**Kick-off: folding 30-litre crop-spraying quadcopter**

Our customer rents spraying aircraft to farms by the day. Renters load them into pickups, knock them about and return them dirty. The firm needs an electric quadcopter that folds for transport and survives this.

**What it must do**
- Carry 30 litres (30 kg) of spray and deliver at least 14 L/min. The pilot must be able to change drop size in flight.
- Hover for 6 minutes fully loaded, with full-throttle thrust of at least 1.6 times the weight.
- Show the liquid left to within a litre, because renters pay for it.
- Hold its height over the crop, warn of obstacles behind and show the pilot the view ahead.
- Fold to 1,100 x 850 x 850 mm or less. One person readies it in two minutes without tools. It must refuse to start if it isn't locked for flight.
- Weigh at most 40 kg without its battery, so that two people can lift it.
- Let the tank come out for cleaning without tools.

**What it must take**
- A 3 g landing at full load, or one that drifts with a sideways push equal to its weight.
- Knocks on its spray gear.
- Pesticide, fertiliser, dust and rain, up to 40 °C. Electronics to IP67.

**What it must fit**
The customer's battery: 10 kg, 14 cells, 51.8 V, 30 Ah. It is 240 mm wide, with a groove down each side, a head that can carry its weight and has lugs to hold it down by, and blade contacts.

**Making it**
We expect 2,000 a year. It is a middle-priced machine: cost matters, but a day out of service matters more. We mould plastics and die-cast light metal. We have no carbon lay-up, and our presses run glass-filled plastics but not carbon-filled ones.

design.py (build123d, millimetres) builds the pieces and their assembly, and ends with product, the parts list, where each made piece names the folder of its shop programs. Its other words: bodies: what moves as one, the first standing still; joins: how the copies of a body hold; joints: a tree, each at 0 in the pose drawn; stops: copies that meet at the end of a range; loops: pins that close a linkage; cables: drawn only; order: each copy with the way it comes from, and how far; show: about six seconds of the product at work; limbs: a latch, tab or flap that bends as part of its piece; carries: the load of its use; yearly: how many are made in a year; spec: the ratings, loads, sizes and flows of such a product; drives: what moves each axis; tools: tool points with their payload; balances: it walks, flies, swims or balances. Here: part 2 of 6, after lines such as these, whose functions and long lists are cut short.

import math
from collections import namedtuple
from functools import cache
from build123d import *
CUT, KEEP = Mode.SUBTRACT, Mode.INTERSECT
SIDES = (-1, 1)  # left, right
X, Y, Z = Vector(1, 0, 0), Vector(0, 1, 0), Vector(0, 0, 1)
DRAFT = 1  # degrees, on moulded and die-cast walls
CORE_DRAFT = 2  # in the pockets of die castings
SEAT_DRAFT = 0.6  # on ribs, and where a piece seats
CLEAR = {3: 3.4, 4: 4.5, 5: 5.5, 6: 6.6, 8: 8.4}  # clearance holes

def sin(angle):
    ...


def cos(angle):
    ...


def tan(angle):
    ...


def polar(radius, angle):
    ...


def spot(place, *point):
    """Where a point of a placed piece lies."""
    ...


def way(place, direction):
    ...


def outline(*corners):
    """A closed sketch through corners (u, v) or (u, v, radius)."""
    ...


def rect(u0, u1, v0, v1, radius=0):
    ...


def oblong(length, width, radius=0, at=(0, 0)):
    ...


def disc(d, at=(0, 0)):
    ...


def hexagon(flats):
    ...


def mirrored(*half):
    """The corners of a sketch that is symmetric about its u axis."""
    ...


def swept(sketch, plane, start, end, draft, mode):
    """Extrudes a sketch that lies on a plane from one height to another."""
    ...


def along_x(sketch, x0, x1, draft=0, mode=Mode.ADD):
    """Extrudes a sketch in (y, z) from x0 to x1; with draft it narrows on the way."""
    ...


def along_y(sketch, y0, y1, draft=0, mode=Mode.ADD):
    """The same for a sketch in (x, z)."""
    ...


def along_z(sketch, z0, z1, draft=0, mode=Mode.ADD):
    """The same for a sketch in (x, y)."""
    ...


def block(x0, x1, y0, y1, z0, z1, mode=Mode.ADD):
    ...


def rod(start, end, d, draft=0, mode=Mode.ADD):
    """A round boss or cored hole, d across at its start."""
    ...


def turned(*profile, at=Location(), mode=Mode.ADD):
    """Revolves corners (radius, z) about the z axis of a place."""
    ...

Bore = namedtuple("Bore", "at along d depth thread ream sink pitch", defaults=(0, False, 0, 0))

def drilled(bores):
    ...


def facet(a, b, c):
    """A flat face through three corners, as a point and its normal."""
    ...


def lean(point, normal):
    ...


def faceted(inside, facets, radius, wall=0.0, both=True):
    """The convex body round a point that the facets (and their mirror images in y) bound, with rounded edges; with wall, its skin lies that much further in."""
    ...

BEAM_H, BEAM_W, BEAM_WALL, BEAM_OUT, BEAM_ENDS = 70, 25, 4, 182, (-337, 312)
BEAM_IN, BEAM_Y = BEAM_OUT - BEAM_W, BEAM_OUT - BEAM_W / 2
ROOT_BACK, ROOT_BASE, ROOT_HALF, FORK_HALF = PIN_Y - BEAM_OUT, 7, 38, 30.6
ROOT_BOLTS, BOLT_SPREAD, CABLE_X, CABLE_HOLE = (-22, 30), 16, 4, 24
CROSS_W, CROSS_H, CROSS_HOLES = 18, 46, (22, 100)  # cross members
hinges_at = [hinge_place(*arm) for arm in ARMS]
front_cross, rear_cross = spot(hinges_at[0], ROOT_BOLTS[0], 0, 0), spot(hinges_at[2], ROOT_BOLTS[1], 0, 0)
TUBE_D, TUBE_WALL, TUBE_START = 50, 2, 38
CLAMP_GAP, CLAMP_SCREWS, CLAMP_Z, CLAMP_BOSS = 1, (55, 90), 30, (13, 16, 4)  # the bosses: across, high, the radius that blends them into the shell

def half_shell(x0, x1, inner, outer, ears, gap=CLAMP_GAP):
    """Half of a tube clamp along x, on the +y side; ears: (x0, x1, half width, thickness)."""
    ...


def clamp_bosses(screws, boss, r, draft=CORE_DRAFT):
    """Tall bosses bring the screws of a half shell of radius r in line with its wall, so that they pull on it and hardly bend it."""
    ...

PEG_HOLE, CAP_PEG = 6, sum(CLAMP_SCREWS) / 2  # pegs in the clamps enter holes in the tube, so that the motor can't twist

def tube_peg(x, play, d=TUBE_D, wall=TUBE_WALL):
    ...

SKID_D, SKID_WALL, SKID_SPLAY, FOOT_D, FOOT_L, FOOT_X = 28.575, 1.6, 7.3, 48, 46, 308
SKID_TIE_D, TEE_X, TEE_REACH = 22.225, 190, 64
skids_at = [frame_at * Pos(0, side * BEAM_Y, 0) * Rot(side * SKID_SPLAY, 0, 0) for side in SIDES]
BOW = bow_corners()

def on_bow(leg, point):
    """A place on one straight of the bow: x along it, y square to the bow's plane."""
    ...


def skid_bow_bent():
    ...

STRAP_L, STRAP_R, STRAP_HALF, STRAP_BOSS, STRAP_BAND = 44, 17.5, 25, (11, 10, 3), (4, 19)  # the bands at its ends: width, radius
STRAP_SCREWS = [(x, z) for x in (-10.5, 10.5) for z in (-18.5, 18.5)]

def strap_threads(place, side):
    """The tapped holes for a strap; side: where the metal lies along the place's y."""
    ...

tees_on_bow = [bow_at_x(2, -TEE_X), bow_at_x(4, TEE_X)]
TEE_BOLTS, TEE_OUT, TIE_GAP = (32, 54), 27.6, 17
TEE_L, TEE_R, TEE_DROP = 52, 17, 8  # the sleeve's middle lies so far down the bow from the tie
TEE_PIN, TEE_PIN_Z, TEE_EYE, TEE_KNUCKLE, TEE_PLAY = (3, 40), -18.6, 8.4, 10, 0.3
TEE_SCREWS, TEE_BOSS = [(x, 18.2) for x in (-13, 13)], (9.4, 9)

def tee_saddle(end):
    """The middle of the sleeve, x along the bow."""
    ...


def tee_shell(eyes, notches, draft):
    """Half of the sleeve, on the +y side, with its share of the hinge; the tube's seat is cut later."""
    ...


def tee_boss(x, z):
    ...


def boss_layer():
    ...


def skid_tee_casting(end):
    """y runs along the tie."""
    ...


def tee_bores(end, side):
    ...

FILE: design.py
def skid_tee(end, side):
    with BuildPart() as tee:
        add(skid_tee_casting(end))
        if side > 0:
            mirror(about=Plane.XY, mode=Mode.REPLACE)
        drilled(tee_bores(end, side))
    return tee.part


def make_tee_front_left():
    return skid_tee(0, -1)


def make_tee_front_right():
    return skid_tee(0, 1)


def make_tee_rear_left():
    return skid_tee(1, -1)


def make_tee_rear_right():
    return skid_tee(1, 1)


TEE_CAP_BORES = [*(Bore((x, CLAMP_GAP, z), Y, 4, TEE_BOSS[1] + 2.5, TEE_BOSS[1] + 1.5) for x, z in TEE_SCREWS),
                 *(Bore((end * TEE_PIN[1] / 2, 0, TEE_PIN_Z), X * -end, TEE_PIN[0], TEE_PIN[1] / 2 - TEE_KNUCKLE + 1) for end in SIDES)]


def tee_cap_casting():
    with BuildPart() as cap:
        add(tee_shell([sorted((end * (TEE_KNUCKLE + 2 * TEE_PLAY), end * TEE_PIN[1] / 2)) for end in SIDES], [(TEE_PLAY - TEE_KNUCKLE, TEE_KNUCKLE - TEE_PLAY)], CORE_DRAFT))
        add([tee_boss(x, z) & boss_layer() for x, z in TEE_SCREWS])
        along_x(disc(SKID_D), -TEE_L, TEE_L, mode=CUT)
        tube_peg(0, 0.3, SKID_D, SKID_WALL)
    return cap.part


def make_tee_cap():
    with BuildPart() as cap:
        add(tee_cap_casting())
        drilled(TEE_CAP_BORES)
    return cap.part


def tee_place(end, side):
    place = skids_at[side > 0] * tees_on_bow[end]
    along = way(place, X)
    along = Vector(along.X, 0, along.Z)
    return Plane(place.position, x_dir=along, z_dir=along.cross(Y * -side)).location


def tee_cap_place(end, side):
    return tee_place(end, side) * tee_saddle(end) * (Rot(180, 0, 0) if side > 0 else Rot(0, 0, 180))


TIE_HALF = [-tee_place(end, -1).position.Y for end in (0, 1)]


def skid_tie_bores(end):
    return [Bore((side * (TIE_HALF[end] - y), 0, SKID_TIE_D / 2), -Z, CLEAR[4], SKID_TIE_D + 1) for side in SIDES for y in TEE_BOLTS]


def skid_tie_reach(end):
    return round(TIE_HALF[end] - TIE_GAP)


def skid_tie(end):
    with BuildPart() as tie:
        along_x(disc(SKID_TIE_D) - disc(SKID_TIE_D - 2 * SKID_WALL), -skid_tie_reach(end), skid_tie_reach(end))
        drilled(skid_tie_bores(end))
    return tie.part


def make_skid_tie_front():
    return skid_tie(0)


def make_skid_tie_rear():
    return skid_tie(1)


# A socket seats under the beam, rises on its inner face and shares two of the root's bolts. It is drawn in the left bow's plane.
SOCKET_WALL, SOCKET_L = 6, 47
SOCKET_RIB = (7.3, 3.8, 14)  # off the bolts, thick, high: two ribs carry a drifting landing's 39 N m with 75 MPa and keep the nuts from turning
sockets_on_bow = [on_bow(0, BOW[0][0]), on_bow(7, BOW[-1][0]) * Rot(0, 180, 0)]  # x runs down the tube
SOCKET_BOLTS = [ROOT_BOLTS[1], ROOT_BOLTS[0]]  # the pair that no cross member takes
beam_in_skid = Rot(SKID_SPLAY, 0, 0)


def socket_strap(end):
    return sockets_on_bow[end] * Pos(SOCKET_L - STRAP_L / 2 - 1, 0, 0)


def strap_place(end, side):
    return skids_at[side > 0] * socket_strap(end) * Rot(180 * (side > 0), 0, 0)


# One bow serves both sides
BOW_BORES = [Bore(spot(at, 0, SKID_D / 2, 0), way(at, -Y), PEG_HOLE, SKID_WALL + 3) for side in SIDES for end in (0, 1)
             for clamp in (strap_place, tee_cap_place) for at in [skids_at[side > 0].inverse() * clamp(end, side)]]


def make_skid_bow():
    with BuildPart() as bow:
        add(skid_bow_bent())
        drilled(BOW_BORES)
    return bow.part


def socket_back():
    """The socket's inner face in section, from its top down."""
    inner, under = BEAM_W / 2 + SOCKET_WALL, -BEAM_H / 2 - SOCKET_WALL
    corners = [spot(beam_in_skid, 0, y, z) for y, z in ((inner, 60), (inner, under), (-5.5, under))]
    return [*((p.Y, p.Z) for p in corners[:2]), (-CLAMP_GAP, corners[2].Z), (-CLAMP_GAP, -140)]


def socket_outline(end):
    with BuildPart() as prism:
        on_root = skids_at[0].inverse() * hinges_at[2 * end]
        x0, x1 = (SOCKET_BOLTS[end] - 11, SOCKET_BOLTS[end] + 13) if end == 0 else (SOCKET_BOLTS[end] - 20, SOCKET_BOLTS[end] + 11)
        up = math.copysign(1, way(on_root, Z).Z)
        flange = sorted(([spot(on_root, x, ROOT_BACK + BEAM_W, up * z) for z in (-27, 25)] for x in (x0, x1)), key=lambda pair: pair[0].X)
        ears = sorted(([spot(sockets_on_bow[end], x, 0, k * half) for x, half in ((4, STRAP_HALF + 3), (SOCKET_L, STRAP_HALF + 1))] for k in SIDES), key=lambda pair: pair[0].X)
        left, right = min(ears[0][0].X, flange[0][0].X) - 3, max(ears[1][0].X, flange[1][0].X) + 3
        seat = -BEAM_H / 2 + 4
        corners = [(flange[0][1].X, flange[0][1].Z, 5), (flange[1][1].X, flange[1][1].Z, 5), (flange[1][0].X, seat + 5), (right, seat), (right, seat - 12),
                   (ears[1][1].X, ears[1][1].Z, 4), (ears[0][1].X, ears[0][1].Z, 4), (left, seat - 12), (left, seat), (flange[0][0].X, seat + 5)]
        along_y(outline(*corners), 26, -22, DRAFT)
    return prism.part


def socket_ribs(end):
    with BuildPart() as ribs:
        on_root, (off, thick, high), back = skids_at[0].inverse() * hinges_at[2 * end], SOCKET_RIB, BEAM_W / 2 + SOCKET_WALL
        up = math.copysign(1, way(on_root, Z).Z)
        for k in SIDES:
            x = SOCKET_BOLTS[end] + k * off
            corners = [spot(on_root, x + i * thick / 2, ROOT_BACK + BEAM_W + SOCKET_WALL, up * z) for i, z in ((-1, -60), (1, -60), (1, 22), (-1, 22))]
            along_y(outline(*[(p.X, p.Z) for p in corners]), 12, 42, DRAFT)
        side = [spot(beam_in_skid, 0, y, z) for y, z in ((back - 1, 40), (back + 2, 40), (back + high, -6), (back + high, -29), (back - 1, 0.5 - BEAM_H / 2 - SOCKET_WALL))]
        along_x(outline(*[(p.Y, p.Z) for p in side]), -400, 400, mode=KEEP)
    return ribs.part


def skid_socket_casting(end):
    with BuildPart() as socket:
        front = [spot(beam_in_skid, 0, y, z) for y, z in ((-11.5, -BEAM_H / 2), (BEAM_W / 2, -BEAM_H / 2), (BEAM_W / 2, 60))]
        outer = -CLAMP_GAP - SOCKET_WALL
        along_x(outline(*socket_back(), (outer, -140), (outer, front[0].Z - 1), *((p.Y, p.Z) for p in front)), -400, 400)
        add(sockets_on_bow[end] * Rot(180, 0, 0) * half_shell(-4, SOCKET_L + 2, 1, STRAP_R + 1.5, (0, 10, 5, 2)))
        add(socket_outline(end), mode=KEEP)
        add(socket_strap(end) * Rot(180, 0, 0) * clamp_bosses(STRAP_SCREWS, STRAP_BOSS, STRAP_R + 1.5))
        for bore in strap_threads(socket_strap(end), -1):  # cored for the tap drill
            rod(bore.at, bore.at + bore.along * (STRAP_BOSS[1] - 2), 2.9, CORE_DRAFT, CUT)
        add(socket_ribs(end))
        add(skids_at[0].inverse() * hinges_at[2 * end] * Pos(0, 0.5, 0) * Box(200, 2 * ROOT_BACK, 2 * ROOT_HALF + 1, mode=Mode.PRIVATE), mode=CUT)
        with BuildPart(mode=Mode.PRIVATE) as seat:
            along_x(disc(SKID_D), -1, SOCKET_L + 20)
            along_y(rect(-0.3, 99, -40, 40), 0, -20, DRAFT, KEEP)
        add(sockets_on_bow[end] * seat.part, mode=CUT)
    return socket.part


def socket_bores(end, side):
    on_root = skids_at[0].inverse() * hinges_at[2 * end]
    bores = [*(Bore(spot(on_root, SOCKET_BOLTS[end], ROOT_BACK + BEAM_W, k * BOLT_SPREAD), way(on_root, Y), CLEAR[6], SOCKET_WALL + 1) for k in SIDES), *strap_threads(socket_strap(end), -1)]
    flip = lambda v: Vector(v.X, -side * v.Y, v.Z)
    return [bore._replace(at=flip(bore.at), along=flip(bore.along)) for bore in bores]


def skid_socket(end, side):
    with BuildPart() as socket:
        add(skid_socket_casting(end))
        if side > 0:
            mirror(about=Plane.XZ, mode=Mode.REPLACE)
        drilled(socket_bores(end, side))
    return socket.part


def make_socket_front_left():
    return skid_socket(0, -1)


def make_socket_front_right():
    return skid_socket(0, 1)


def make_socket_rear_left():
    return skid_socket(1, -1)


def make_socket_rear_right():
    return skid_socket(1, 1)


# ---------------------------------------------------------------- covers
COVER_WALL, COVER_EDGE, COVER_BLEND = 2.2, 6, 3.4
NOSE_BELT, TAIL_BELT = 594, 447  # the seams between hood and chin
NOSE_FLOOR, TAIL_FLOOR = 486, 335
DOME = (-198, 157, 668)  # top of each antenna dome
DOME_TOP, DOME_SLOPE, DOME_BLEND = 32, 12, 2.5
NOSE_TIP, NOSE_CORNER, NOSE_FLANK = (-425, -62, NOSE_BELT), (-357, -192, NOSE_BELT), (-90, -196, NOSE_BELT)
NOSE_BEVEL, TAIL_BEVEL = [(-362, -182.4, NOSE_BELT), (-345, -192.2, NOSE_BELT)], [(455.6, -184.7, TAIL_BELT), (441, -193.5, TAIL_BELT)]  # a band down each corner
NOSE_INSIDE, TAIL_INSIDE = (-280, 0, 580), (380, 0, 440)
NOSE_HOOD = [
    lean(NOSE_TIP, (-37, 0, 9)), facet(NOSE_TIP, NOSE_CORNER, (-416, -62, 631)), facet(NOSE_CORNER, NOSE_FLANK, (-355, -189, 617)),
    lean((-416, 0, 631), (-26, 0, 76)), lean((-340, 0, 657), (-20, 0, 80)), lean((-260, 0, 677), (-14, 0, 81)),
    facet((-416, -62, 631), (-340, -62, 657), (-352, -186, 616)), facet((-340, -62, 657), (-260, -62, 677), (-300, -178, 622)),
    facet((-260, -62, 677), (-179, -62, 691), (-215, -130, 654)), facet(*NOSE_BEVEL, (-343, -189, 617)), lean((-40, 0, 0), X), lean((0, 0, 500), -Z)]
NOSE_SHELF = [lean((-200, -187, 612), (0, -17, 60)), lean((-200, -131, 640), (0, -10, 5)), facet((-292, -187, 612), (-232, -133, 628), (-240, -128, 646)),
              lean((0, -260, 0), Y), lean((0, 0, 760), Z), lean((0, 0, 0), X)]
NOSE_CHIN = [
    lean(NOSE_TIP, (-108, 0, -54)), facet(NOSE_TIP, NOSE_CORNER, (-371, -62, NOSE_FLOOR)), facet(NOSE_CORNER, NOSE_FLANK, (-330, -186, 510)),
    facet(*NOSE_BEVEL, (-306, -186.5, 510)), lean((-300, -186, 508), (0, -1, -1.4)), lean((0, 0, NOSE_FLOOR), -Z), lean((-200, 0, 0), X), lean((0, 0, 640), Z)]
NOSE_EDGE = [(-186, 58), (-100, 188), (-96, 215)]  # the hood's rear edge in plan, clear of the tank
NOSE_SKIRT = [(-283.6, NOSE_BELT), (-282, 573), (-147, 586), (-137, 564), (-80, 552)]  # its lower edge over hinge and beam
NOSE_CHIN_EDGE = [(-288, NOSE_FLOOR - 5), (-284, NOSE_BELT)]
TAIL_TIP, TAIL_CORNER, TAIL_FLANK = (508, -64, TAIL_BELT), (452, -193, TAIL_BELT), (222, -203, TAIL_BELT)
TAIL_HOOD = [
    lean(TAIL_TIP, (44, 0, 27)), facet(TAIL_TIP, TAIL_CORNER, (434, -186, 482)), facet(TAIL_CORNER, TAIL_FLANK, (434, -190, 482)),
    facet((264, -197, 524), (430, -188, 470), (264, -176, 542)), lean((221, 0, 484), (-42, 0, 8)), lean((229, 0, 526), (-16, 0, 35)),
    facet((264, -176, 542), (350, -176, 522), (350, -64, 535)), facet((350, -176, 522), (434, -176, 484), (350, -64, 535)), facet(*TAIL_BEVEL, (421, -190.5, 482)), lean((0, 0, 400), -Z)]
HUMP_ROOF, CHANNEL = [lean((334, 0, 560), (24, 0, 70)), lean((404, 0, 536), (41, 0, 78))], (43, 3)  # a channel runs down the hump between two ridges: half width, depth
HUMP_ENDS = [TAIL_HOOD[0], lean((280, 0, 0), -X), lean((0, 0, 410), -Z)]
TAIL_HUMP = [*(lean(point - out * CHANNEL[1], out) for point, out in HUMP_ROOF), lean((0, -50, 0), -Y), *HUMP_ENDS]
TAIL_RIDGE = [*HUMP_ROOF, *(lean(point - Y * CHANNEL[0], out + Y * 0.6) for point, out in HUMP_ROOF), lean((0, -30, 0), Y), TAIL_HOOD[1],
              facet((334, -54, 560), (482, -54, 500), (334, -72, 537)), lean((0, -76, 520), (0, -10, 1)), *HUMP_ENDS]
TAIL_CHIN = [
    lean(TAIL_TIP, (112, 0, -52)), facet(TAIL_TIP, TAIL_CORNER, (456, -64, TAIL_FLOOR)), facet(TAIL_CORNER, TAIL_FLANK, (415, -189, 365)),
    facet(*TAIL_BEVEL, (405, -189.5, 365)), lean((400, -189, 366), (0, -30, -112)), lean((0, 0, TAIL_FLOOR), -Z), lean((280, 0, 0), -X), lean((0, 0, 490), Z)]
BAY_END, BAY_HALF, BAY_RIM = 319, 139, 486  # the battery bay in the tail hood
NOTCH_END, NOTCH_HALF = 343, 58  # room for the battery socket
TAIL_SKIRT = [(215, 488), (262, 479), (406, 481), (416, TAIL_BELT)]  # the hood's lower edge over beam and hinge
TAIL_CHIN_EDGE = [(338, 330), (344, 376), (406, 378), (416, TAIL_BELT)]
TRAY_T = 2.28
NOSE_DECK, TAIL_DECK = front_cross.Z + CROSS_H / 2, rear_cross.Z + CROSS_H / 2  # undersides of the trays
# Each hood stands on four legs. A leg's tongue fills a closed slot of the tray and stops on a shoulder; its two prongs hook under the tray facing apart,
# so that no shift of the hood frees them. They hold a hood of under 4 N with about 160 N. Ribs reach into the chin and keep the seam in line
NOSE_SNAPS, TAIL_SNAPS = [(-300, 128, 0), (-212, 112, 0)], [(382, 128, 0), (452, 76, 90)]  # x, y and turn, each on both sides
SNAP_W, SNAP_T, SNAP_BARB, SNAP_TONGUE, SNAP_PRONG = 22, 2.4, 0.8, 6, (3.6, 24)
NOSE_RIBS, TAIL_RIBS, SEAM_RIB = [(-330, 192, 0), (-425, 40, 90)], [(430, 194, 0), (508, 40, 90)], (1.3, 12, 8, 0.3)  # thick, wide, reach under the seam, play
NOSE_TOWERS, TAIL_TOWERS = [(-345, 62), (-308, 96)], [(374, 110), (420, 96)]  # screw towers of the chins
TOWER_TOP, TOWER_ROOF = 16, 3
LAMP_BAR_SCREWS, BRACKET_SCREWS = ([(x, side * y) for side in SIDES] for x, y in ((-359, 26), (-326, 16.5)))
CAMERA_LEAD, CAMERA_WAY, KEEL_LEAD = -305, (-297, 10), 380  # leads pass through the tray and the chins here
KEEL_SCREWS, RADAR_SCREWS = [(x, y) for x in (362, 408) for y in (-44, 44)], [(440, -30), (440, 30)]
RADAR_TOP, RADAR_FRONT, RADAR_HALF = 360, 426, 48  # the rear radar's head stands in a niche of the tail chin
RADAR_NICHE = [lean((0, 0, RADAR_TOP), Z), lean((RADAR_FRONT - 2.5, 0, RADAR_TOP), (-30, 0, 1)), lean((0, -RADAR_HALF - 2.5, RADAR_TOP), (0, -30, 1)), lean((520, 0, 0), X), lean((0, 0, 300), -Z)]
BADGE, BADGE_DEPTH = [(42, 20, 4), (80, 32)], 0.6  # the sunk field at the rear of the nose hood's ridge


def paired(places, z):
    """Places on both sides; those that aren't turned look outward with their y."""
    return [Pos(x, side * y, z) * Rot(0, 0, turn or 90 - 90 * side) for x, y, turn in places for side in SIDES]


def snap_notch(end):
    """The room over a prong's barb, whose back rises at 30 degrees. The tray's underside lies on z = 0."""
    half, crest = SNAP_W / 2, -SNAP_BARB * tan(30)
    corners = [(half, crest), (half - SNAP_BARB, 0), (half - SNAP_BARB, TRAY_T + 1), (half + 0.2, TRAY_T + 6), (half + 4, TRAY_T + 6), (half + 4, crest)]
    return outline(*[(end * u, z) for u, z in corners])

def snap_legs(places, deck, roof):
    half, tongue, grow, (prong, length) = SNAP_W / 2, SNAP_TONGUE / 2, (roof - deck) * tan(0.5), SNAP_PRONG
    back = half - SNAP_BARB - prong
    slit = [(tongue - 0.9, -8), (tongue, -3), (tongue + 0.05, TRAY_T), (tongue + 1.2, TRAY_T), (tongue + 1.4, length, 0.9), (back - 0.25, length, 0.9), (back + 0.05, -6),
            (half - 1.8, -6), (half, -1.1), (half + 1, -1.1), (half + 1, -8)]
    with BuildPart() as leg:
        along_z(oblong(SNAP_W + 2 * grow, SNAP_T + 2 * grow), roof - deck, -7, 0.5)
        for end in SIDES:
            for gap in (snap_notch(end), outline(*[(end * u, *rest) for u, *rest in slit])):
                along_y(gap, -SNAP_T, SNAP_T, mode=CUT)
            along_x(outline((end * 1.3, -2), (end * 0.5, -8), (end * SNAP_T, -8), (end * SNAP_T, -2)), -SNAP_W, SNAP_W, mode=CUT)
    return Part([place * leg.part for place in paired(places, deck)])


def seam_ribs(places, belt, roof, hood, chin):
    """They hang from the hood's wall, and follow the chin's inside under the seam."""
    thick, wide, reach, _ = SEAM_RIB
    grow = (roof - belt + reach) * tan(0.5)
    with BuildPart() as ribs:
        for place in paired(places, 0):
            along_z(place * oblong(thick + 2 * grow, 2 * wide + 2 * grow), roof, belt - reach, 0.5)
    seam = Plane.XY.offset(belt)
    return [split(ribs.part, seam, keep, Mode.PRIVATE) & body for keep, body in ((Keep.TOP, hood), (Keep.BOTTOM, chin))]


def towers(places, floor, deck, wall):
    """The hollows of the cones that lift a chin's screws to its tray; with wall, the cones themselves."""
    with BuildPart() as cones:
        top, foot = deck - TOWER_ROOF * (1 - wall / COVER_WALL), floor - 1
        flank = lambda z: TOWER_TOP / 2 - COVER_WALL + wall + (deck - z) * tan(CORE_DRAFT)
        for x, y in places:
            for side in SIDES:
                turned((0, foot), (flank(foot), foot), (flank(top), top, COVER_BLEND - COVER_WALL + wall / 2), (0, top), at=Pos(x, side * y, 0))
    return cones.part


def tower_holes(places, deck):
    for x, y in places:
        for side in SIDES:
            rod((x, side * y, deck - TOWER_ROOF), (x, side * y, deck), CLEAR[4], mode=CUT)


@cache
def nose_body(wall):
    top = DOME_TOP / 2 - wall * 0.8
    with BuildPart() as dome:
        turned((0, -70), (top + (70 - wall) * tan(DOME_SLOPE), -70), (top, -wall, 5 - wall), (0, -wall), at=Pos(DOME[0], -DOME[1], DOME[2]))
    with BuildPart() as shelf:  # the room over it, round the dome
        add(faceted((-150, -200, 700), NOSE_SHELF, 3, -wall, both=False))
        add(dome.part, mode=CUT)
        fillet(shelf.edges(Select.NEW), DOME_BLEND + wall)
    with BuildPart() as body:
        add([faceted(NOSE_INSIDE, NOSE_HOOD, COVER_EDGE, wall), dome.part, dome.part.mirror(Plane.XZ)])
        add([shelf.part, shelf.part.mirror(Plane.XZ)], mode=CUT)
        fillet(body.edges(Select.NEW), COVER_BLEND - wall)
    return body.part


def gate_land(tip, end, depth):
    """Trims a hood's leaning rim upright at its tip, where the gate is cut off flush."""
    split(bisect_by=Plane(Vector(tip) - X * end * depth, z_dir=(end * cos(DRAFT), 0, sin(DRAFT))), keep=Keep.BOTTOM)


def make_nose_hood():
    with BuildPart() as hood:
        add(nose_body(0))
        add(nose_body(COVER_WALL), mode=CUT)
        ridge, out = NOSE_HOOD[5]
        swept(outline(*mirrored(*BADGE)), Plane(ridge, x_dir=Y.cross(out), z_dir=out), 0.5, -BADGE_DEPTH, 20, CUT)
        along_z(outline(*mirrored(*NOSE_EDGE, (0, 215))), 740, 490, 0.6, CUT)
        along_y(outline((-450, NOSE_BELT), *NOSE_SKIRT, (-80, 480), (-450, 480)), -220, 220, mode=CUT)
        gate_land(NOSE_TIP, -1, 0.35)
        add(snap_legs(NOSE_SNAPS, NOSE_DECK, 680) & nose_body(COVER_WALL / 2))
        add(seam_ribs(NOSE_RIBS, NOSE_BELT, 640, nose_body(COVER_WALL / 2), faceted(NOSE_INSIDE, NOSE_CHIN, COVER_EDGE, COVER_WALL + SEAM_RIB[3])))
    return hood.part


@cache
def nose_chin_body(wall):
    with BuildPart() as body:
        add(faceted(NOSE_INSIDE, NOSE_CHIN, COVER_EDGE, wall))
        add(towers(NOSE_TOWERS, NOSE_FLOOR, NOSE_DECK, wall), mode=CUT)
        fillet(body.edges(Select.NEW), COVER_BLEND - wall)
    return body.part


def nose_chin_room():
    with BuildPart() as ahead:
        along_y(outline(*NOSE_CHIN_EDGE, (-460, NOSE_BELT), (-460, NOSE_FLOOR - 5)), -220, 220)
    return ahead.part


def make_nose_chin():
    with BuildPart() as chin:
        add(nose_chin_body(0))
        add(nose_chin_body(COVER_WALL), mode=CUT)
        add(nose_chin_room(), mode=KEEP)
        tower_holes(NOSE_TOWERS, NOSE_DECK)
        for x, y, d in [*((x, y, CLEAR[4]) for x, y in LAMP_BAR_SCREWS + BRACKET_SCREWS), (CAMERA_WAY[0], 0, CAMERA_WAY[1]), (LAMP_BAR_SCREWS[0][0], 0, 8)]:
            rod((x, y, NOSE_FLOOR), (x, y, NOSE_FLOOR + COVER_WALL), d, mode=CUT)
    return chin.part


# The camera tilts in a forked bracket behind the lamp bar. Its bolt squeezes two rubber washers by a fifth, which hold it as it is set
CAMERA_PIVOT, CAMERA_EYE, CAMERA_LUG, CAMERA_WASHER, CAMERA_HUB = (-342, 431), 13, 12, (6.8, 12, 1.5), (7, 0.9)
BRACKET, BRACKET_BASE, BRACKET_CHEEK, BRACKET_WEB = (-349.5, -304, -22, 22), 3, (7.15, 9.55), (3.4, 441)  # the cheeks' faces at the bolt; the web between them: thick, lower end
BRACKET_BORE = Bore((CAMERA_PIVOT[0], -BRACKET_CHEEK[1], CAMERA_PIVOT[1]), Y, 4.2, 2 * BRACKET_CHEEK[1] + 1)


def camera_bracket_moulding():
    with BuildPart() as bracket:
        (x, z), r, (front, back, *_), (inner, outer), under = CAMERA_PIVOT, CAMERA_EYE / 2, BRACKET, BRACKET_CHEEK, NOSE_FLOOR - BRACKET_BASE
        grow, gap, low = (NOSE_FLOOR - z) * tan(0.5), inner + r * tan(0.5), z - r
        with BuildPart(mode=Mode.PRIVATE) as fork:
            along_z(rect(front - 2, back, -outer - grow, outer + grow), NOSE_FLOOR, low - 1, 0.5)
            along_z(rect(front + BRACKET_WEB[0], back + 5, -gap, gap), low, under, 0.5, CUT)
            along_z(rect(front - 5, x, -gap, gap), low, BRACKET_WEB[1], 0.5, CUT)
            along_y(outline((front, NOSE_FLOOR), (back - 1, NOSE_FLOOR), (back - 1, under), (x + 4, low, r - 0.2), (x - r, low, r - 0.2)), -20, 20, mode=KEEP)
        along_z(rect(*BRACKET, 4), NOSE_FLOOR, under, DRAFT)
        add(fork.part)
        fillet([edge for edge in bracket.edges(Select.NEW) if abs(edge.center().Z - under) < 0.1 and abs(edge.center().Y) > inner and edge.length > 20], BRACKET_BASE / 2)
        for sx, sy in BRACKET_SCREWS:
            rod((sx, sy, under), (sx, sy, NOSE_FLOOR), CLEAR[4], mode=CUT)
    return bracket.part


def make_camera_bracket():
    with BuildPart() as bracket:
        add(camera_bracket_moulding())
        drilled([BRACKET_BORE])
    return bracket.part


@cache
def tail_body(wall):
    end, half, notch = BAY_END + wall, BAY_HALF + wall, NOTCH_HALF + 0.6 * wall
    bay = outline(*mirrored((150, half), (end, half, 10 + wall), (end, notch + 18, 6 - wall), (NOTCH_END + wall, notch - 14, 6 + wall)))
    with BuildPart() as hump:
        ridge = faceted((400, -50, 500), TAIL_RIDGE, COVER_EDGE, wall, both=False)
        add([faceted((400, 0, 500), TAIL_HUMP, COVER_EDGE, wall), ridge, ridge.mirror(Plane.XZ)])
        along_z(bay, 590, 390, DRAFT, CUT)
    with BuildPart() as body:
        add(faceted(TAIL_INSIDE, TAIL_HOOD, COVER_EDGE, wall))
        along_z(bay, 590, 390, DRAFT, CUT)
        fillet(body.edges(Select.NEW), COVER_BLEND - wall)
        add(hump.part)
    return body.part


def make_tail_hood():
    with BuildPart() as hood:
        add(tail_body(0))
        add(tail_body(COVER_WALL), mode=CUT)
        along_y(outline(*TAIL_SKIRT, (560, TAIL_BELT), (560, 380), (200, 380)), -220, 220, mode=CUT)
        block(200, NOTCH_END + 10, -BAY_HALF - 8, BAY_HALF + 8, 400, BAY_RIM, CUT)
        block(200, NOTCH_END + 10, -NOTCH_HALF - 24, NOTCH_HALF + 24, 400, BAY_RIM + 34, CUT)  # the socket's leads pass under the notch
        gate_land(TAIL_TIP, 1, 0.7)
        add(snap_legs(TAIL_SNAPS, TAIL_DECK, 530) & tail_body(COVER_WALL / 2))
        add(seam_ribs(TAIL_RIBS, TAIL_BELT, 500, tail_body(COVER_WALL / 2), faceted(TAIL_INSIDE, TAIL_CHIN, COVER_EDGE, COVER_WALL + SEAM_RIB[3])))
    return hood.part


def tail_chin_room():
    with BuildPart() as behind:
        along_y(outline(*TAIL_CHIN_EDGE, (530, TAIL_BELT), (530, 330)), -220, 220)
        block(350, 440, -130, 130, 340, TAIL_DECK)  # the towers stand higher
    return behind.part


@cache
def tail_chin_body(wall):
    with BuildPart() as body:
        add(faceted(TAIL_INSIDE, TAIL_CHIN, COVER_EDGE, wall))
        for hollow in (towers(TAIL_TOWERS, TAIL_FLOOR, TAIL_DECK, wall), faceted((450, 0, 340), RADAR_NICHE, 2, -wall)):
            add(hollow, mode=CUT)
            fillet(body.edges(Select.NEW), COVER_BLEND - wall)
    return body.part


def make_tail_chin():
    with BuildPart() as chin:
        add(tail_chin_body(0))
        add(tail_chin_body(COVER_WALL), mode=CUT)
        add(tail_chin_room(), mode=KEEP)
        tower_holes(TAIL_TOWERS, TAIL_DECK)
        for z, screws, way_x in ((TAIL_FLOOR, KEEL_SCREWS, KEEL_LEAD), (RADAR_TOP, RADAR_SCREWS, RADAR_SCREWS[0][0])):
            for x, y, d in [*((x, y, CLEAR[4]) for x, y in screws), (way_x, 0, 14)]:
                rod((x, y, z), (x, y, z + COVER_WALL), d, mode=CUT)
    return chin.part


# ---------------------------------------------------------------- tank
TANK_WALL, TANK_EDGE, TANK_SPLIT = 3, 12, 600
TANK_SEAT, TANK_LIP = 546, 574  # the undersides that stand on the rear and front load cells
TANK_TOP = [
    lean((-181, 0, TANK_SPLIT), (-60, 0, 1.5)), lean((-178, 0, 690), (-23, 0, 26)), lean((0, 0, 713), Z), lean((31, 0, 714), (33, 0, 109)), lean((140, 0, 681), (59, 0, 60)),
    lean((202, 0, TANK_SPLIT), (40, 0, 1)), lean((202, 0, TANK_SPLIT), (40, 0, -1)), lean((-181, 0, TANK_SPLIT), (-40, 0, -1)),
    lean((-181, -56, TANK_SPLIT), (-130, -87, 4)), lean((-181, -56, TANK_SPLIT), (-130, -87, -4)), facet((-178, -56, 690), (-152, -66, 714), (-94, -180, 626)),
    lean((0, -194, TANK_SPLIT), (0, -30, 1)), lean((0, -194, TANK_SPLIT), (0, -30, -1)), lean((202, -160, TANK_SPLIT), (30, -28, 1.5)), lean((202, -160, TANK_SPLIT), (30, -28, -1.5)),
    facet((-100, -72, 714), (30, -72, 714), (30, -192, 636)),
    lean((0, 0, TANK_SEAT), -Z), lean((-94, 0, 564), (-12, 0, -57))]
TANK_BELLY = [
    lean((-140, 0, 560), (-30, 0, -1)), lean((-137, 0, 462), (-125, 0, -24)), lean((-113, 0, 336), (-38, 0, -33)), lean((-77, 0, 297), (sin(23), 0, -cos(23))),
    lean((197, 0, 546), (30, 0, -1)), lean((0, -138, 546), (0, -28, -1)), lean((-140, -116, 560), (-1, -1, -0.12)), lean((197, -112, 546), (1, -1, -0.06)), lean((0, 0, 590), Z)]
BELLY_SLOPE = 23
LID_AT, LID_TILT = (36, 123, 706), 8  # middle of each filler neck's top
NECK_L, NECK_W, NECK_R = 196, 104, 26
FILLER_L, FILLER_W, FILLER_R, FILLER_DROP = 150, 60, 16, 9
SUMP_AT, SUMP_TILT, SUMP_FLOOR = (2, 0, 291), 17, 283  # middle of the cross; its axis dips toward the tail
OUTLET_REACH = 56  # from there to the sump's wall
SUMP_WAY = Vector(cos(SUMP_TILT), 0, -sin(SUMP_TILT))
SUMP_WALL = Vector(SUMP_AT) - SUMP_WAY * OUTLET_REACH
RECESS_X, RECESS_HALF, RECESS_TOP = 168, 77, 564  # the rear recess that takes the adapter board
TANK_BLEND = 4
TANK_PANEL = [lean((0, -142, 546), (0, -28, -1)), lean((36, -138, 470), (1, -1, -0.1)), lean((-60, -133, 356), (sin(BELLY_SLOPE), -1, -cos(BELLY_SLOPE))), lean((-98, -138, 470), (-1, -1, -0.2)),
              lean((0, 0, 580), Z), lean((50, 0, 0), X), lean((-96, 0, 340), (-10, 0, -1)), lean((-60, 0, 338), (sin(BELLY_SLOPE), 0, -cos(BELLY_SLOPE)))]
TANK_SUMP = [lean((0, 0, SUMP_FLOOR), -Z), lean((-95, 0, 296), (-38, 0, -16)), lean((0, -60, 290), (0, -10, -2)), lean((-20, 0, 0), X), lean((0, 0, 340), Z), lean((-104, 0, 0), -X)]
TANK_NOSE = [lean((0, 0, TANK_LIP), -Z), lean((-174, 0, TANK_LIP), (-10, 0, -1)), lean((0, -34, TANK_LIP), (0, -10, -2)), lean((-110, 0, 0), X), lean((0, 0, 610), Z)]
TANK_WELL = [lean(SUMP_WALL, -SUMP_WAY), lean((0, -78, 320), (0, -10, 2)), lean((-38, 0, 343), (-1, 0, 12)), lean((110, 0, 0), X), lean((0, 0, 220), -Z)]  # room for the cross
TANK_SHOULDER = [lean((40, 0, 636), (-10, 0, -7)), facet((60, -192, 621), (60, -150, 638), (165, -190, 606)), facet((140, -73, 681), (201, -102, 622), (140, -104, 640)),
                 lean((0, -240, 0), -Y), lean((260, 0, 0), X), lean((0, 0, 760), Z)]  # the shoulders step down beside the necks
TANK_FLANKS = [  # in each flank: a scoop over the load cell, and a groove down the belly
    ((122, -200, 540), 4, [lean((92, 0, 546), (-10, 0, 8)), lean((152, 0, 546), (10, 0, 8)), lean((0, -190, 563), (0, 4, 10)), lean((0, -185, 546), (0, 10, 1)), lean((0, -220, 0), -Y), lean((0, 0, 520), -Z)]),
    ((62, -142, 450), 4, [lean((58, -135, 530), (-10, 10, 0.45)), lean((66, -135, 530), (10, 10, 0.45)), lean((0, -136, 530), (0, 6, 10)), lean((0, -134, 546), (0, 28, 1)), lean((0, -150, 0), -Y), lean((0, 0, 320), -Z)])]
TANK_POCKETS = [  # rear recess, grip, and the groove between the necks, which runs on down the rear slope
    ((220, 0, 450), [lean((RECESS_X, 0, RECESS_TOP), (-30, 0, 1)), lean((200, -RECESS_HALF, RECESS_TOP), (-6, -30, 1)), lean((0, 0, RECESS_TOP), Z), lean((260, 0, 0), X), lean((0, 0, 340), -Z)]),
    ((215, 0, 640), [lean((180, 0, 640), (-10, 0, -2)), lean((200, -32, 620), (-3, -10, -2)), lean((0, 0, TANK_SPLIT + 2), -Z), lean((260, 0, 0), X), lean((0, 0, 700), Z)]),
    ((60, 0, 740), [lean((0, -32, 712), (0, -10, -6)), lean((0, 0, 706), -Z), lean((-260, 0, 0), -X), lean((90, 0, 0), X), lean((0, 0, 790), Z)]),
    ((110, 0, 720), [lean((31, 0, 707), (-33, 0, -109)), lean((31, -33, 712), (-1.8, -10, -6)), lean((-20, 0, 0), -X), lean((200, 0, 0), X), lean((0, 0, 740), Z)])]
SEAL_T, SEAL_SQUEEZED = 3, 2  # the foam gaskets under collars and lids
necks_at = [Pos(LID_AT[0], side * LID_AT[1], LID_AT[2]) * Rot(-side * LID_TILT, 0, 0) for side in SIDES]
lids_at = [neck * Pos(0, 0, SEAL_SQUEEZED) for neck in necks_at]
CELL_W, DIMPLE_X, DIMPLE = 18, 122, (18, 7, 20)  # dimples over the rear load cells' pegs locate the tank: mouth, depth, slope


@cache
def tank_body(wall):
    """The tank's outside; with wall, the room in it."""
    with BuildPart() as body:
        add(faceted((0, 0, 480), TANK_BELLY, TANK_EDGE, wall))
        add(faceted((0, 0, 620), TANK_TOP, TANK_EDGE, wall))
        fillet(body.edges(Select.NEW), TANK_BLEND + wall)
        for inside, edge, facets in [((150, -200, 700), 7, TANK_SHOULDER), *TANK_FLANKS]:
            room = faceted(inside, facets, edge, -wall, both=False)
            add([room, room.mirror(Plane.XZ)], mode=CUT)
            fillet(body.edges(Select.NEW), TANK_WALL + 2 - wall)
        for inside, facets, edge, blend in (((-30, 0, 470), TANK_PANEL, 7, 2), ((-150, 0, 595), TANK_NOSE, 6, 1)):
            add(faceted(inside, facets, edge, wall))
            fillet(body.edges(Select.NEW), blend + wall)
        add(faceted((-60, 0, 320), TANK_SUMP, 8, wall))
        for side, place in zip(SIDES, necks_at):
            with BuildPart(mode=Mode.PRIVATE) as neck:
                along_z(oblong(NECK_L + 6 - 2 * wall, NECK_W + 6 - 2 * wall, NECK_R + 3 - wall, (LID_AT[0], side * LID_AT[1])), TANK_SPLIT + 2, 740, CORE_DRAFT)
                split(bisect_by=Plane(place).offset(-wall), keep=Keep.BOTTOM)
                fillet(neck.faces().sort_by(Axis.Z)[-1].edges(), 6 - wall)
            add(neck.part)
            fillet(body.edges(Select.NEW), TANK_BLEND + wall)
        for inside, facets in TANK_POCKETS:
            add(faceted(inside, facets, 7, -wall), mode=CUT)
            fillet(body.edges(Select.NEW), TANK_WALL + 2 - wall)
        add(faceted((0, 0, 290), TANK_WELL, 7, -wall), mode=CUT)
        mouth, depth, slope = DIMPLE
        flank = lambda z: mouth / 2 - z * tan(slope) + wall / cos(slope)
        for side in SIDES:
            turned((0, -1), (flank(-1), -1), (flank(depth + wall), depth + wall, 2 + wall), (0, depth + wall), at=Pos(DIMPLE_X, side * (BEAM_IN + CELL_W / 2), TANK_SEAT), mode=CUT)
            fillet(body.edges(Select.NEW), TANK_WALL + 1 - wall)
    return body.part


COLLAR_SCREWS = [(x, y) for x in (-50, 50) for y in (-39.5, 39.5)]
METER_SCREWS, ADAPTER_SCREWS = [(x, y) for x in (-22, 22) for y in (-42, 42)], [(-26, -30), (-26, 30)]
GAUGE_SCREWS = [(0, -19), (0, 19)]
# Blind HDPE bosses with an M4 thread are spin-welded into the wall by their flanges, so that no hole stays open; those of the collars stop the gasket's squeeze
INSERT_D, INSERT_L, INSERT_FLANGE = 8, 10, (12, SEAL_SQUEEZED)
GAUGE_X, GAUGE_Z = -54, 332  # on the belly's flank, 15 over the outlet's top, so that it reads empty before the pumps draw air
meter_wall = Pos(128, 0, 297 + 205 * tan(BELLY_SLOPE)) * Rot(0, -BELLY_SLOPE, 0) * Rot(180, 0, 0)  # on the belly, z outward
adapter_wall = Plane((RECESS_X - (RECESS_TOP - 520) / 30, 0, 520), x_dir=(-1, 0, -30), z_dir=(30, 0, -1)).location  # in the rear recess, x downward
gauge_wall = Plane((GAUGE_X, 138 - (TANK_SEAT - GAUGE_Z) / 28, GAUGE_Z), x_dir=X, z_dir=(0, 28, -1)).location * Rot(0, 0, 90 - BELLY_SLOPE)
meter_at, adapter_at, gauge_at = (wall * Pos(0, 0, INSERT_FLANGE[1]) for wall in (meter_wall, adapter_wall, gauge_wall))
outlet_at = Plane(SUMP_AT, x_dir=Y, z_dir=-SUMP_WAY).location  # the cross's port toward the tank
FITTINGS = [*((neck, COLLAR_SCREWS) for neck in necks_at), (meter_wall, METER_SCREWS), (adapter_wall, ADAPTER_SCREWS), (gauge_wall, GAUGE_SCREWS)]
insert_holes = [wall * Pos(x, y) for wall, holes in FITTINGS for x, y in holes]
OUTLET_PILOT = 24
TANK_HOLES = [*(Bore(place.position, way(place, -Z), INSERT_D, TANK_WALL + 1) for place in insert_holes), Bore(SUMP_WALL, -SUMP_WAY, OUTLET_PILOT, TANK_WALL + 1)]


def make_tank():
    with BuildPart() as tank:
        add(tank_body(0))
        add(tank_body(TANK_WALL), mode=CUT)
        for side in SIDES:
            along_z(oblong(FILLER_L, FILLER_W, FILLER_R, (LID_AT[0], side * LID_AT[1])), LID_AT[2] - FILLER_DROP, LID_AT[2] + FILLER_DROP, mode=CUT)
        drilled(TANK_HOLES)
    return tank.part


# ---------------------------------------------------------------- motor mount and speed controller; x outward along the tube, z up the motor
ARM_L, MOTOR_ROLL = {-1: 682, 1: 664}, 6.5  # hinge pin to motor, front and rear; the roll about the tube stands the motor up
MOUNT_HALF, MOUNT_R, DECK_Z, DECK_T, HEEL_Z = 50, 28.5, 38, 4, -44.5
MOUNT_SCREWS = [(-40, 32.5), (40, 32.5), (-27, -32.5), (0, -32.5), (27, -32.5)]
MOUNT_FLANGE = 5
MOTOR_BOLTS, STALK_BOLTS = (26, 36), (27, 17)
LIMITER = (5.3, 8, 4.1, 12, 2.4)  # bore, outside, length, flange, its thickness: the motor's bolts clamp steel, not nylon
TUBE_END, TUBE_HOLE, LAMP_RIM = 38, -150, (26.2, 2)
SPOUT = (20.4, 24, 19)  # bore, hole in the tube, lower end: the controller tray lines the hole that the leads leave the tube by


def arm_roll(end, side):
    return side * MOTOR_ROLL + 180 * (end == side)


def make_mount_half():
    with BuildPart() as half:
        add(half_shell(-MOUNT_HALF, MOUNT_HALF, 1, MOUNT_R, (-10, 10, 10, 2)))
        along_y(outline((-47, DECK_Z + 1), (47, DECK_Z + 1), (47, 20), (34, -20), (34, HEEL_Z - 1), (-34, HEEL_Z - 1), (-34, -20), (-47, 20)), CLAMP_GAP, MOUNT_FLANGE, DRAFT)
        along_y(rect(-33.5, 33.5, DECK_Z - DECK_T - 0.4, DECK_Z + 2), CLAMP_GAP, MOTOR_BOLTS[1] + 7, SEAT_DRAFT)
        along_y(rect(-33.5, 33.5, HEEL_Z - 2, HEEL_Z + 3.7), CLAMP_GAP, STALK_BOLTS[1] + 6, SEAT_DRAFT)
        for x in (-14, 14):
            with BuildPart(mode=Mode.PRIVATE) as rib:
                along_y(rect(x - 1.7, x + 1.7, 0, DECK_Z), CLAMP_GAP, 42, SEAT_DRAFT)
                along_x(outline((0, DECK_Z), (41, DECK_Z), (41, 33), (26, 6), (0, 6)), -20, 20, mode=KEEP)
            add(rib.part)
        for x, z in MOUNT_SCREWS:
            along_y(oblong(12.4, 12.4, 2, (x, z)), CLAMP_GAP, MOUNT_FLANGE + 2.5, DRAFT)
            along_y(Pos(x, z) * hexagon(7.2), MOUNT_FLANGE + 3, MOUNT_FLANGE, mode=CUT)  # takes a nut or a head
            rod((x, CLAMP_GAP, z), (x, MOUNT_FLANGE, z), CLEAR[4], mode=CUT)
        block(-60, 60, -5, 60, HEEL_Z, DECK_Z, KEEP)
        along_x(disc(TUBE_D), -60, 60, mode=CUT)
        tube_peg(0, 0.1)
        for k in SIDES:
            along_x(disc(2 * LAMP_RIM[0] + 0.3), k * (TUBE_END - 0.1), k * (TUBE_END + LAMP_RIM[1] + 0.1), mode=CUT)  # groove for the lamp cap's rim
            along_y(oblong(9, 36, 2.5, (k * 23, 0)), MOUNT_R + 1, 12, DRAFT, CUT)
            rod((k * MOTOR_BOLTS[0], MOTOR_BOLTS[1], DECK_Z), (k * MOTOR_BOLTS[0], MOTOR_BOLTS[1], DECK_Z - 5), LIMITER[1] - 0.04, mode=CUT)
            rod((k * STALK_BOLTS[0], STALK_BOLTS[1], HEEL_Z), (k * STALK_BOLTS[0], STALK_BOLTS[1], HEEL_Z + 4.5), CLEAR[4], mode=CUT)
    return half.part


ESC_ENDS, ESC_HALF, TRAY_Z, TRAY_WALL = (-215, -93), 28, (18, 34), 2.4
BAND_X, BAND_SCREWS, BAND_TOP, BAND_HALF = -148, [(x, y) for x in (-26, 26) for y in (-33, 33)], 16, 33
ESC_SCREWS = [(x, y) for x in (ESC_ENDS[0] + 9, ESC_ENDS[1] - 9) for y in (-20, 20)]
TRAY_EAR = 4


def make_controller_tray():
    with BuildPart() as tray:
        along_z(rect(*ESC_ENDS, -ESC_HALF, ESC_HALF, 5), *TRAY_Z, DRAFT)
        along_z(rect(ESC_ENDS[0] + TRAY_WALL, ESC_ENDS[1] - TRAY_WALL, TRAY_WALL - ESC_HALF, ESC_HALF - TRAY_WALL, 3), TRAY_Z[0], TRAY_Z[1] - TRAY_WALL, DRAFT, CUT)
        fillet(tray.edges(Select.LAST).group_by(Axis.Z)[-1], TRAY_WALL / 2)
        for x, y in BAND_SCREWS:
            along_z(oblong(11, 12, 3, (BAND_X + x, y - math.copysign(1, y))), TRAY_Z[0], TRAY_Z[0] + TRAY_EAR, DRAFT)
            rod((BAND_X + x, y, TRAY_Z[0]), (BAND_X + x, y, TRAY_Z[0] + TRAY_EAR), 3.9, mode=CUT)
        for x, _ in BAND_SCREWS[::2]:  # cradles
            along_z(oblong(2, 2 * ESC_HALF - 2.4, at=(BAND_X + x, 0)), TRAY_Z[1] - 1, TRAY_Z[0], DRAFT)
        along_x(disc(TUBE_D), ESC_ENDS[0] - 1, ESC_ENDS[1] + 1, mode=CUT)
        bore, hole, low = SPOUT
        rod((TUBE_HOLE, 0, TRAY_Z[1] - 1), (TUBE_HOLE, 0, low), hole - 0.1, SEAT_DRAFT)
        turned((0, low), (bore / 2 + 0.6, low), (bore / 2 - 0.1, low + 1), (bore / 2 - 0.3, TRAY_Z[1]), (0, TRAY_Z[1]), at=Pos(TUBE_HOLE, 0, 0), mode=CUT)
        for x, y in ESC_SCREWS:
            rod((x, y, TRAY_Z[1] - TRAY_WALL), (x, y, TRAY_Z[1]), CLEAR[3], mode=CUT)
    return tray.part


def band_body(r):
    with BuildPart() as body:
        along_x(outline((-r - 0.4, BAND_TOP), (-r, 0), (r, 0), (r + 0.4, BAND_TOP)) + disc(2 * r) - rect(-40, 40, BAND_TOP, 40), -40, 40)
        along_z(oblong(2 * BAND_HALF, 80), BAND_TOP, -30, DRAFT, KEEP)
    return body.part


BAND_WINDOW = (27, 22, 9, (0, -4))


def make_controller_band():
    with BuildPart() as band:
        add(band_body(TUBE_D / 2 + 2.5))
        for x, y in BAND_SCREWS:
            rod((x, y, BAND_TOP), (x, y, BAND_TOP - 10), 8.4, DRAFT)
            along_z(oblong(3, 6, at=(x, y - math.copysign(4, y))), BAND_TOP, BAND_TOP - 10, DRAFT)
            rod((x, y, BAND_TOP), (x, y, BAND_TOP - 10), 2.9, SEAT_DRAFT, CUT)
        add(band_body(TUBE_D / 2), mode=CUT)
        for side in SIDES:
            along_y(oblong(*BAND_WINDOW), side * 30, side * 15, DRAFT, CUT)
    return band.part


LAMP_L, LAMP_WALL, LAMP_NOTCH = 28, 2.4, 11
LAMP_POST, LAMP_SEAT = (0, 12), 19  # the board's boss

def make_lamp_cap():
    """z runs outward, y up."""
    with BuildPart() as cap:
        r, grip = TUBE_D / 2, MOUNT_HALF - TUBE_END
        turned((LAMP_RIM[0], 0), LAMP_RIM, (r, LAMP_RIM[1]), (r - 0.11, grip), (r - 0.6, LAMP_L - 6), (r - 6, LAMP_L, 3), (0, LAMP_L), (0, LAMP_L - LAMP_WALL), (r - 7, LAMP_L - LAMP_WALL, 1), (r - 2.9, LAMP_L - 7), (r - LAMP_WALL, 0))
        along_z(rect(-LAMP_NOTCH, LAMP_NOTCH, -30, -11), 0, LAMP_L - LAMP_WALL - 0.6, DRAFT, CUT)  # hose and nozzle lead leave here
        along_z(rect(0.1 - CLAMP_GAP, CLAMP_GAP - 0.1, r - 1, r + 3), 0, 3)  # a key in the mount's slit
        for k in range(-4, 5):  # flutes
            along_z(Rot(0, 0, 90 + 30 * k) * rect(r - 1.2, r + 2, -1.8, 1.8), LAMP_L, grip + 2, DRAFT, CUT)
        rod((*LAMP_POST, LAMP_L - 1), (*LAMP_POST, LAMP_SEAT), 6, DRAFT)
        rod((*LAMP_POST, LAMP_SEAT), (*LAMP_POST, LAMP_L - 1.8), 2.4, mode=CUT)
    return cap.part


# ---------------------------------------------------------------- motor, inside
BEARING = (15, 32, 9)  # 6002-2RS
LOWER_BEARING, SPACER_L, HUB_TOP = 44, 8, 74
UPPER_BEARING = LOWER_BEARING + BEARING[2] + SPACER_L
CLIP_Z, CLIP_T, CLIP_GROOVE = UPPER_BEARING + BEARING[2], 1.2, 33.7  # DIN 472 circlip 32 x 1.2
STATOR_D, STATOR_BORE, STACK = 111, 76, (49, 69)  # the stack is as tall as the bell takes, and leaves thrust in hand with a full tank
MOTOR_KV, MOTOR_WATTS = 105, 3500  # rpm a volt, lasting input
BELL_D, BELL_Z, CAP_Z, PEDESTAL_Z = 120, (46, 76), 84, 95
BELL_SCREWS, BELL_PCD, HUB_SCREWS = 6, 110, [(x, y) for x in (-13, 13) for y in (-8.5, 8.5)]
BASE_D, BASE_T, BASE_LIP = 112, 3.5, 27
BASE_BOSS = 7.5  # the bosses and the tips of their bolts end 1 under the windings
PHASE_D, PHASE_Y, PHASE_Z = 6, (-6.3, 0, 6.3), 39.5  # the phase leads lie in a notch of the base, under a bridge, 3.5 below the bell
PHASE_NOTCH, PHASE_BRIDGE, PHASE_BLOCK = (-44, 10), (-54.4, -51.4, 43), (-51, -47.4)
BASE_BORES = [Bore((i * MOTOR_BOLTS[0], k * MOTOR_BOLTS[1], DECK_Z), Z, 5, BASE_BOSS + 5, BASE_BOSS + 2.5) for i in SIDES for k in SIDES]


def phase_notch():
    with BuildPart() as notch:
        along_z(rect(-BASE_D, PHASE_NOTCH[0], -PHASE_NOTCH[1] - 0.3, PHASE_NOTCH[1] + 0.3, 2), DECK_Z - 1, PHASE_BRIDGE[2], CORE_DRAFT)
    return notch.part


def motor_base_casting():
    with BuildPart() as base:
        floor, seat, bore = DECK_Z + BASE_T, STATOR_BORE / 2, BEARING[1] / 2
        turned((BASE_LIP / 2 + 0.2, DECK_Z), (BASE_D / 2, DECK_Z), (BASE_D / 2 - 0.1, floor), (seat + 1.8, floor, 1), (seat + 1.5, STACK[0] + 0.4), (seat + 0.8, STACK[0] + 0.4), (seat + 0.4, STACK[1]),
               (seat - 2, STACK[1]), (seat - 3, floor, 1), (bore + 4, floor, 1), (bore + 3.4, HUB_TOP), (bore - 0.4, HUB_TOP), (bore - 1.3, LOWER_BEARING + 0.4), (BASE_LIP / 2, LOWER_BEARING + 0.4))
        for k in range(6):
            along_z(Rot(0, 0, 60 * k) * rect(bore + 2.5, seat - 1.5, -1.7, 1.7), floor - 1, STACK[1] - 7, CORE_DRAFT)
            rod((*polar(27.5, 60 * k + 30), floor), (*polar(27.5, 60 * k + 30), DECK_Z), 10, 3, CUT)
        for k in range(-7, 8):  # the cooling air comes in between these
            along_z(Rot(0, 0, 22 * k) * rect(BASE_D / 2 - 4, BASE_D / 2 - 1, -3, 3), floor - 1, BELL_Z[0] - 1, 3)
        along_z(rect(*PHASE_BRIDGE[:2], -PHASE_NOTCH[1] - 3, PHASE_NOTCH[1] + 3), floor - 1, BELL_Z[0] - 1, 3)
        add(phase_notch(), mode=CUT)
        for bolt in BASE_BORES:
            rod((*bolt.at[:2], floor - 1), (*bolt.at[:2], DECK_Z + BASE_BOSS), 10.4, CORE_DRAFT)
    return base.part


def make_motor_base():
    with BuildPart() as base:
        add(motor_base_casting())
        turned((STATOR_BORE / 2, STACK[0]), (41, STACK[0]), (41, STACK[1] + 1), (STATOR_BORE / 2 - 1.5, STACK[1] + 1), (STATOR_BORE / 2, STACK[1] - 0.5), mode=CUT)
        bore = BEARING[1] / 2
        turned((0, LOWER_BEARING), (bore, LOWER_BEARING), (bore, CLIP_Z), (CLIP_GROOVE / 2, CLIP_Z), (CLIP_GROOVE / 2, CLIP_Z + 1.3), (bore, CLIP_Z + 1.3), (bore, HUB_TOP - 0.5), (bore + 1, HUB_TOP + 0.5), (0, HUB_TOP + 0.5), mode=CUT)
        drilled(BASE_BORES)
    return base.part


# The vanes end in a spigot that centres the magnet ring. It is turned in one chucking with the ring's seat and the shaft's bore.
CAP_T, CAP_STOCK, CAP_BORE, FLANGE_BORE, CAP_SPIGOT = 2.5, 0.4, BEARING[0] - 0.03, 102, 73.5
SPIGOT_R = FLANGE_BORE / 2 - 0.015
CAP_BORES = [Bore((x, y, PEDESTAL_Z), -Z, 4, 15, 12) for x, y in HUB_SCREWS]


def fan_cap_casting():
    with BuildPart() as cap:
        under, seat, top = CAP_Z - CAP_T, BELL_Z[1] - CAP_STOCK, PEDESTAL_Z + CAP_STOCK
        turned((6.4, CLIP_Z - CAP_STOCK), (9.7, CLIP_Z - CAP_STOCK), (10.2, under, 1), (BELL_D / 2, under), (BELL_D / 2 - 0.1, CAP_Z, 0.8), (12.6, CAP_Z, 1), (12.3, top), (7.1, top))
        for k in range(3 * BELL_SCREWS):
            angle = 120 * k / BELL_SCREWS
            if k % 3:  # fan vanes
                with BuildPart(mode=Mode.PRIVATE) as vane:
                    along_z(rect(42, BELL_D / 2 - 0.5, -1.6, 1.6), under + 0.5, CAP_SPIGOT, 3)
                    along_y(outline((SPIGOT_R + 0.6, seat), (BELL_D, seat), (BELL_D, CAP_SPIGOT), (SPIGOT_R + 0.4, CAP_SPIGOT)), -2, 2, mode=CUT)
                add(Rot(0, 0, angle) * vane.part)
                continue
            along_z(Rot(0, 0, angle) * rect(20, BELL_PCD / 2 - 3, -1.5, 1.5), under + 0.5, BELL_Z[1] + 1, 3)
            rod((*polar(BELL_PCD / 2, angle), under + 0.5), (*polar(BELL_PCD / 2, angle), seat), 8.6, 3)
            rod((*polar(BELL_PCD / 2, angle), CAP_Z), (*polar(BELL_PCD / 2, angle), CAP_Z - 1.8), 6.4, 3, CUT)
            rod((*polar(BELL_PCD / 2, angle), CAP_Z), (*polar(BELL_PCD / 2, angle), seat), CLEAR[3] + 0.6, CORE_DRAFT, CUT)
        for x, y in HUB_SCREWS:
            rod((x, y, CAP_Z - 1), (x, y, top), 9.8, 3)
            rod((x, y, CAP_Z - 1), (x, y, under - 3), 8, 3)
    return cap.part


def make_fan_cap():
    with BuildPart() as cap:
        add(fan_cap_casting())
        bore, low, high = CAP_BORE / 2, CLIP_Z - 1, PEDESTAL_Z + 1
        turned((SPIGOT_R - 1.4, CAP_SPIGOT - 1), (SPIGOT_R, CAP_SPIGOT + 0.4), (SPIGOT_R, BELL_Z[1]), (BELL_D, BELL_Z[1]), (BELL_D, CAP_SPIGOT - 1), mode=CUT)
        turned((0, low), (12, low), (12, CLIP_Z), (bore, CLIP_Z), (bore, PEDESTAL_Z - 0.5), (bore + 0.5, PEDESTAL_Z), (24, PEDESTAL_Z), (24, high), (0, high), mode=CUT)
        drilled(CAP_BORES)
    return cap.part


SHAFT_END, SHAFT_D, SHAFT_HEAD, HUB_PILOT = LOWER_BEARING + 1, BEARING[0] + 0.01, (17.96, 3), 18  # it ends 1 short, so that its screw always clamps the inner rings
SHAFT_BORE = Bore((0, 0, SHAFT_END), Z, 6, 16, 12)
SHAFT_TOP = PEDESTAL_Z + SHAFT_HEAD[1]
SHAFT = [(SHAFT_D / 2 - 0.5, SHAFT_END), (SHAFT_D / 2, SHAFT_END + 0.5), (SHAFT_D / 2, PEDESTAL_Z), (SHAFT_HEAD[0] / 2, PEDESTAL_Z), (SHAFT_HEAD[0] / 2, SHAFT_TOP)]


def make_motor_shaft():
    with BuildPart() as shaft:
        turned((0, SHAFT_END), *SHAFT, (0, SHAFT_TOP))  # its head centres the propeller
        drilled([SHAFT_BORE])
    return shaft.part


SPACER_D, INNER_SPACER_D = (27.5, 31.7), (15.2, 18.8)  # between the outer rings and between the inner ones, so that the shaft's screw doesn't load the balls


def spacer_ring(bore, outside):
    with BuildPart() as spacer:
        along_z(disc(outside) - disc(bore), 0, SPACER_L)
    return spacer.part


def make_bearing_spacer():
    return spacer_ring(*SPACER_D)


def make_inner_spacer():
    return spacer_ring(*INNER_SPACER_D)
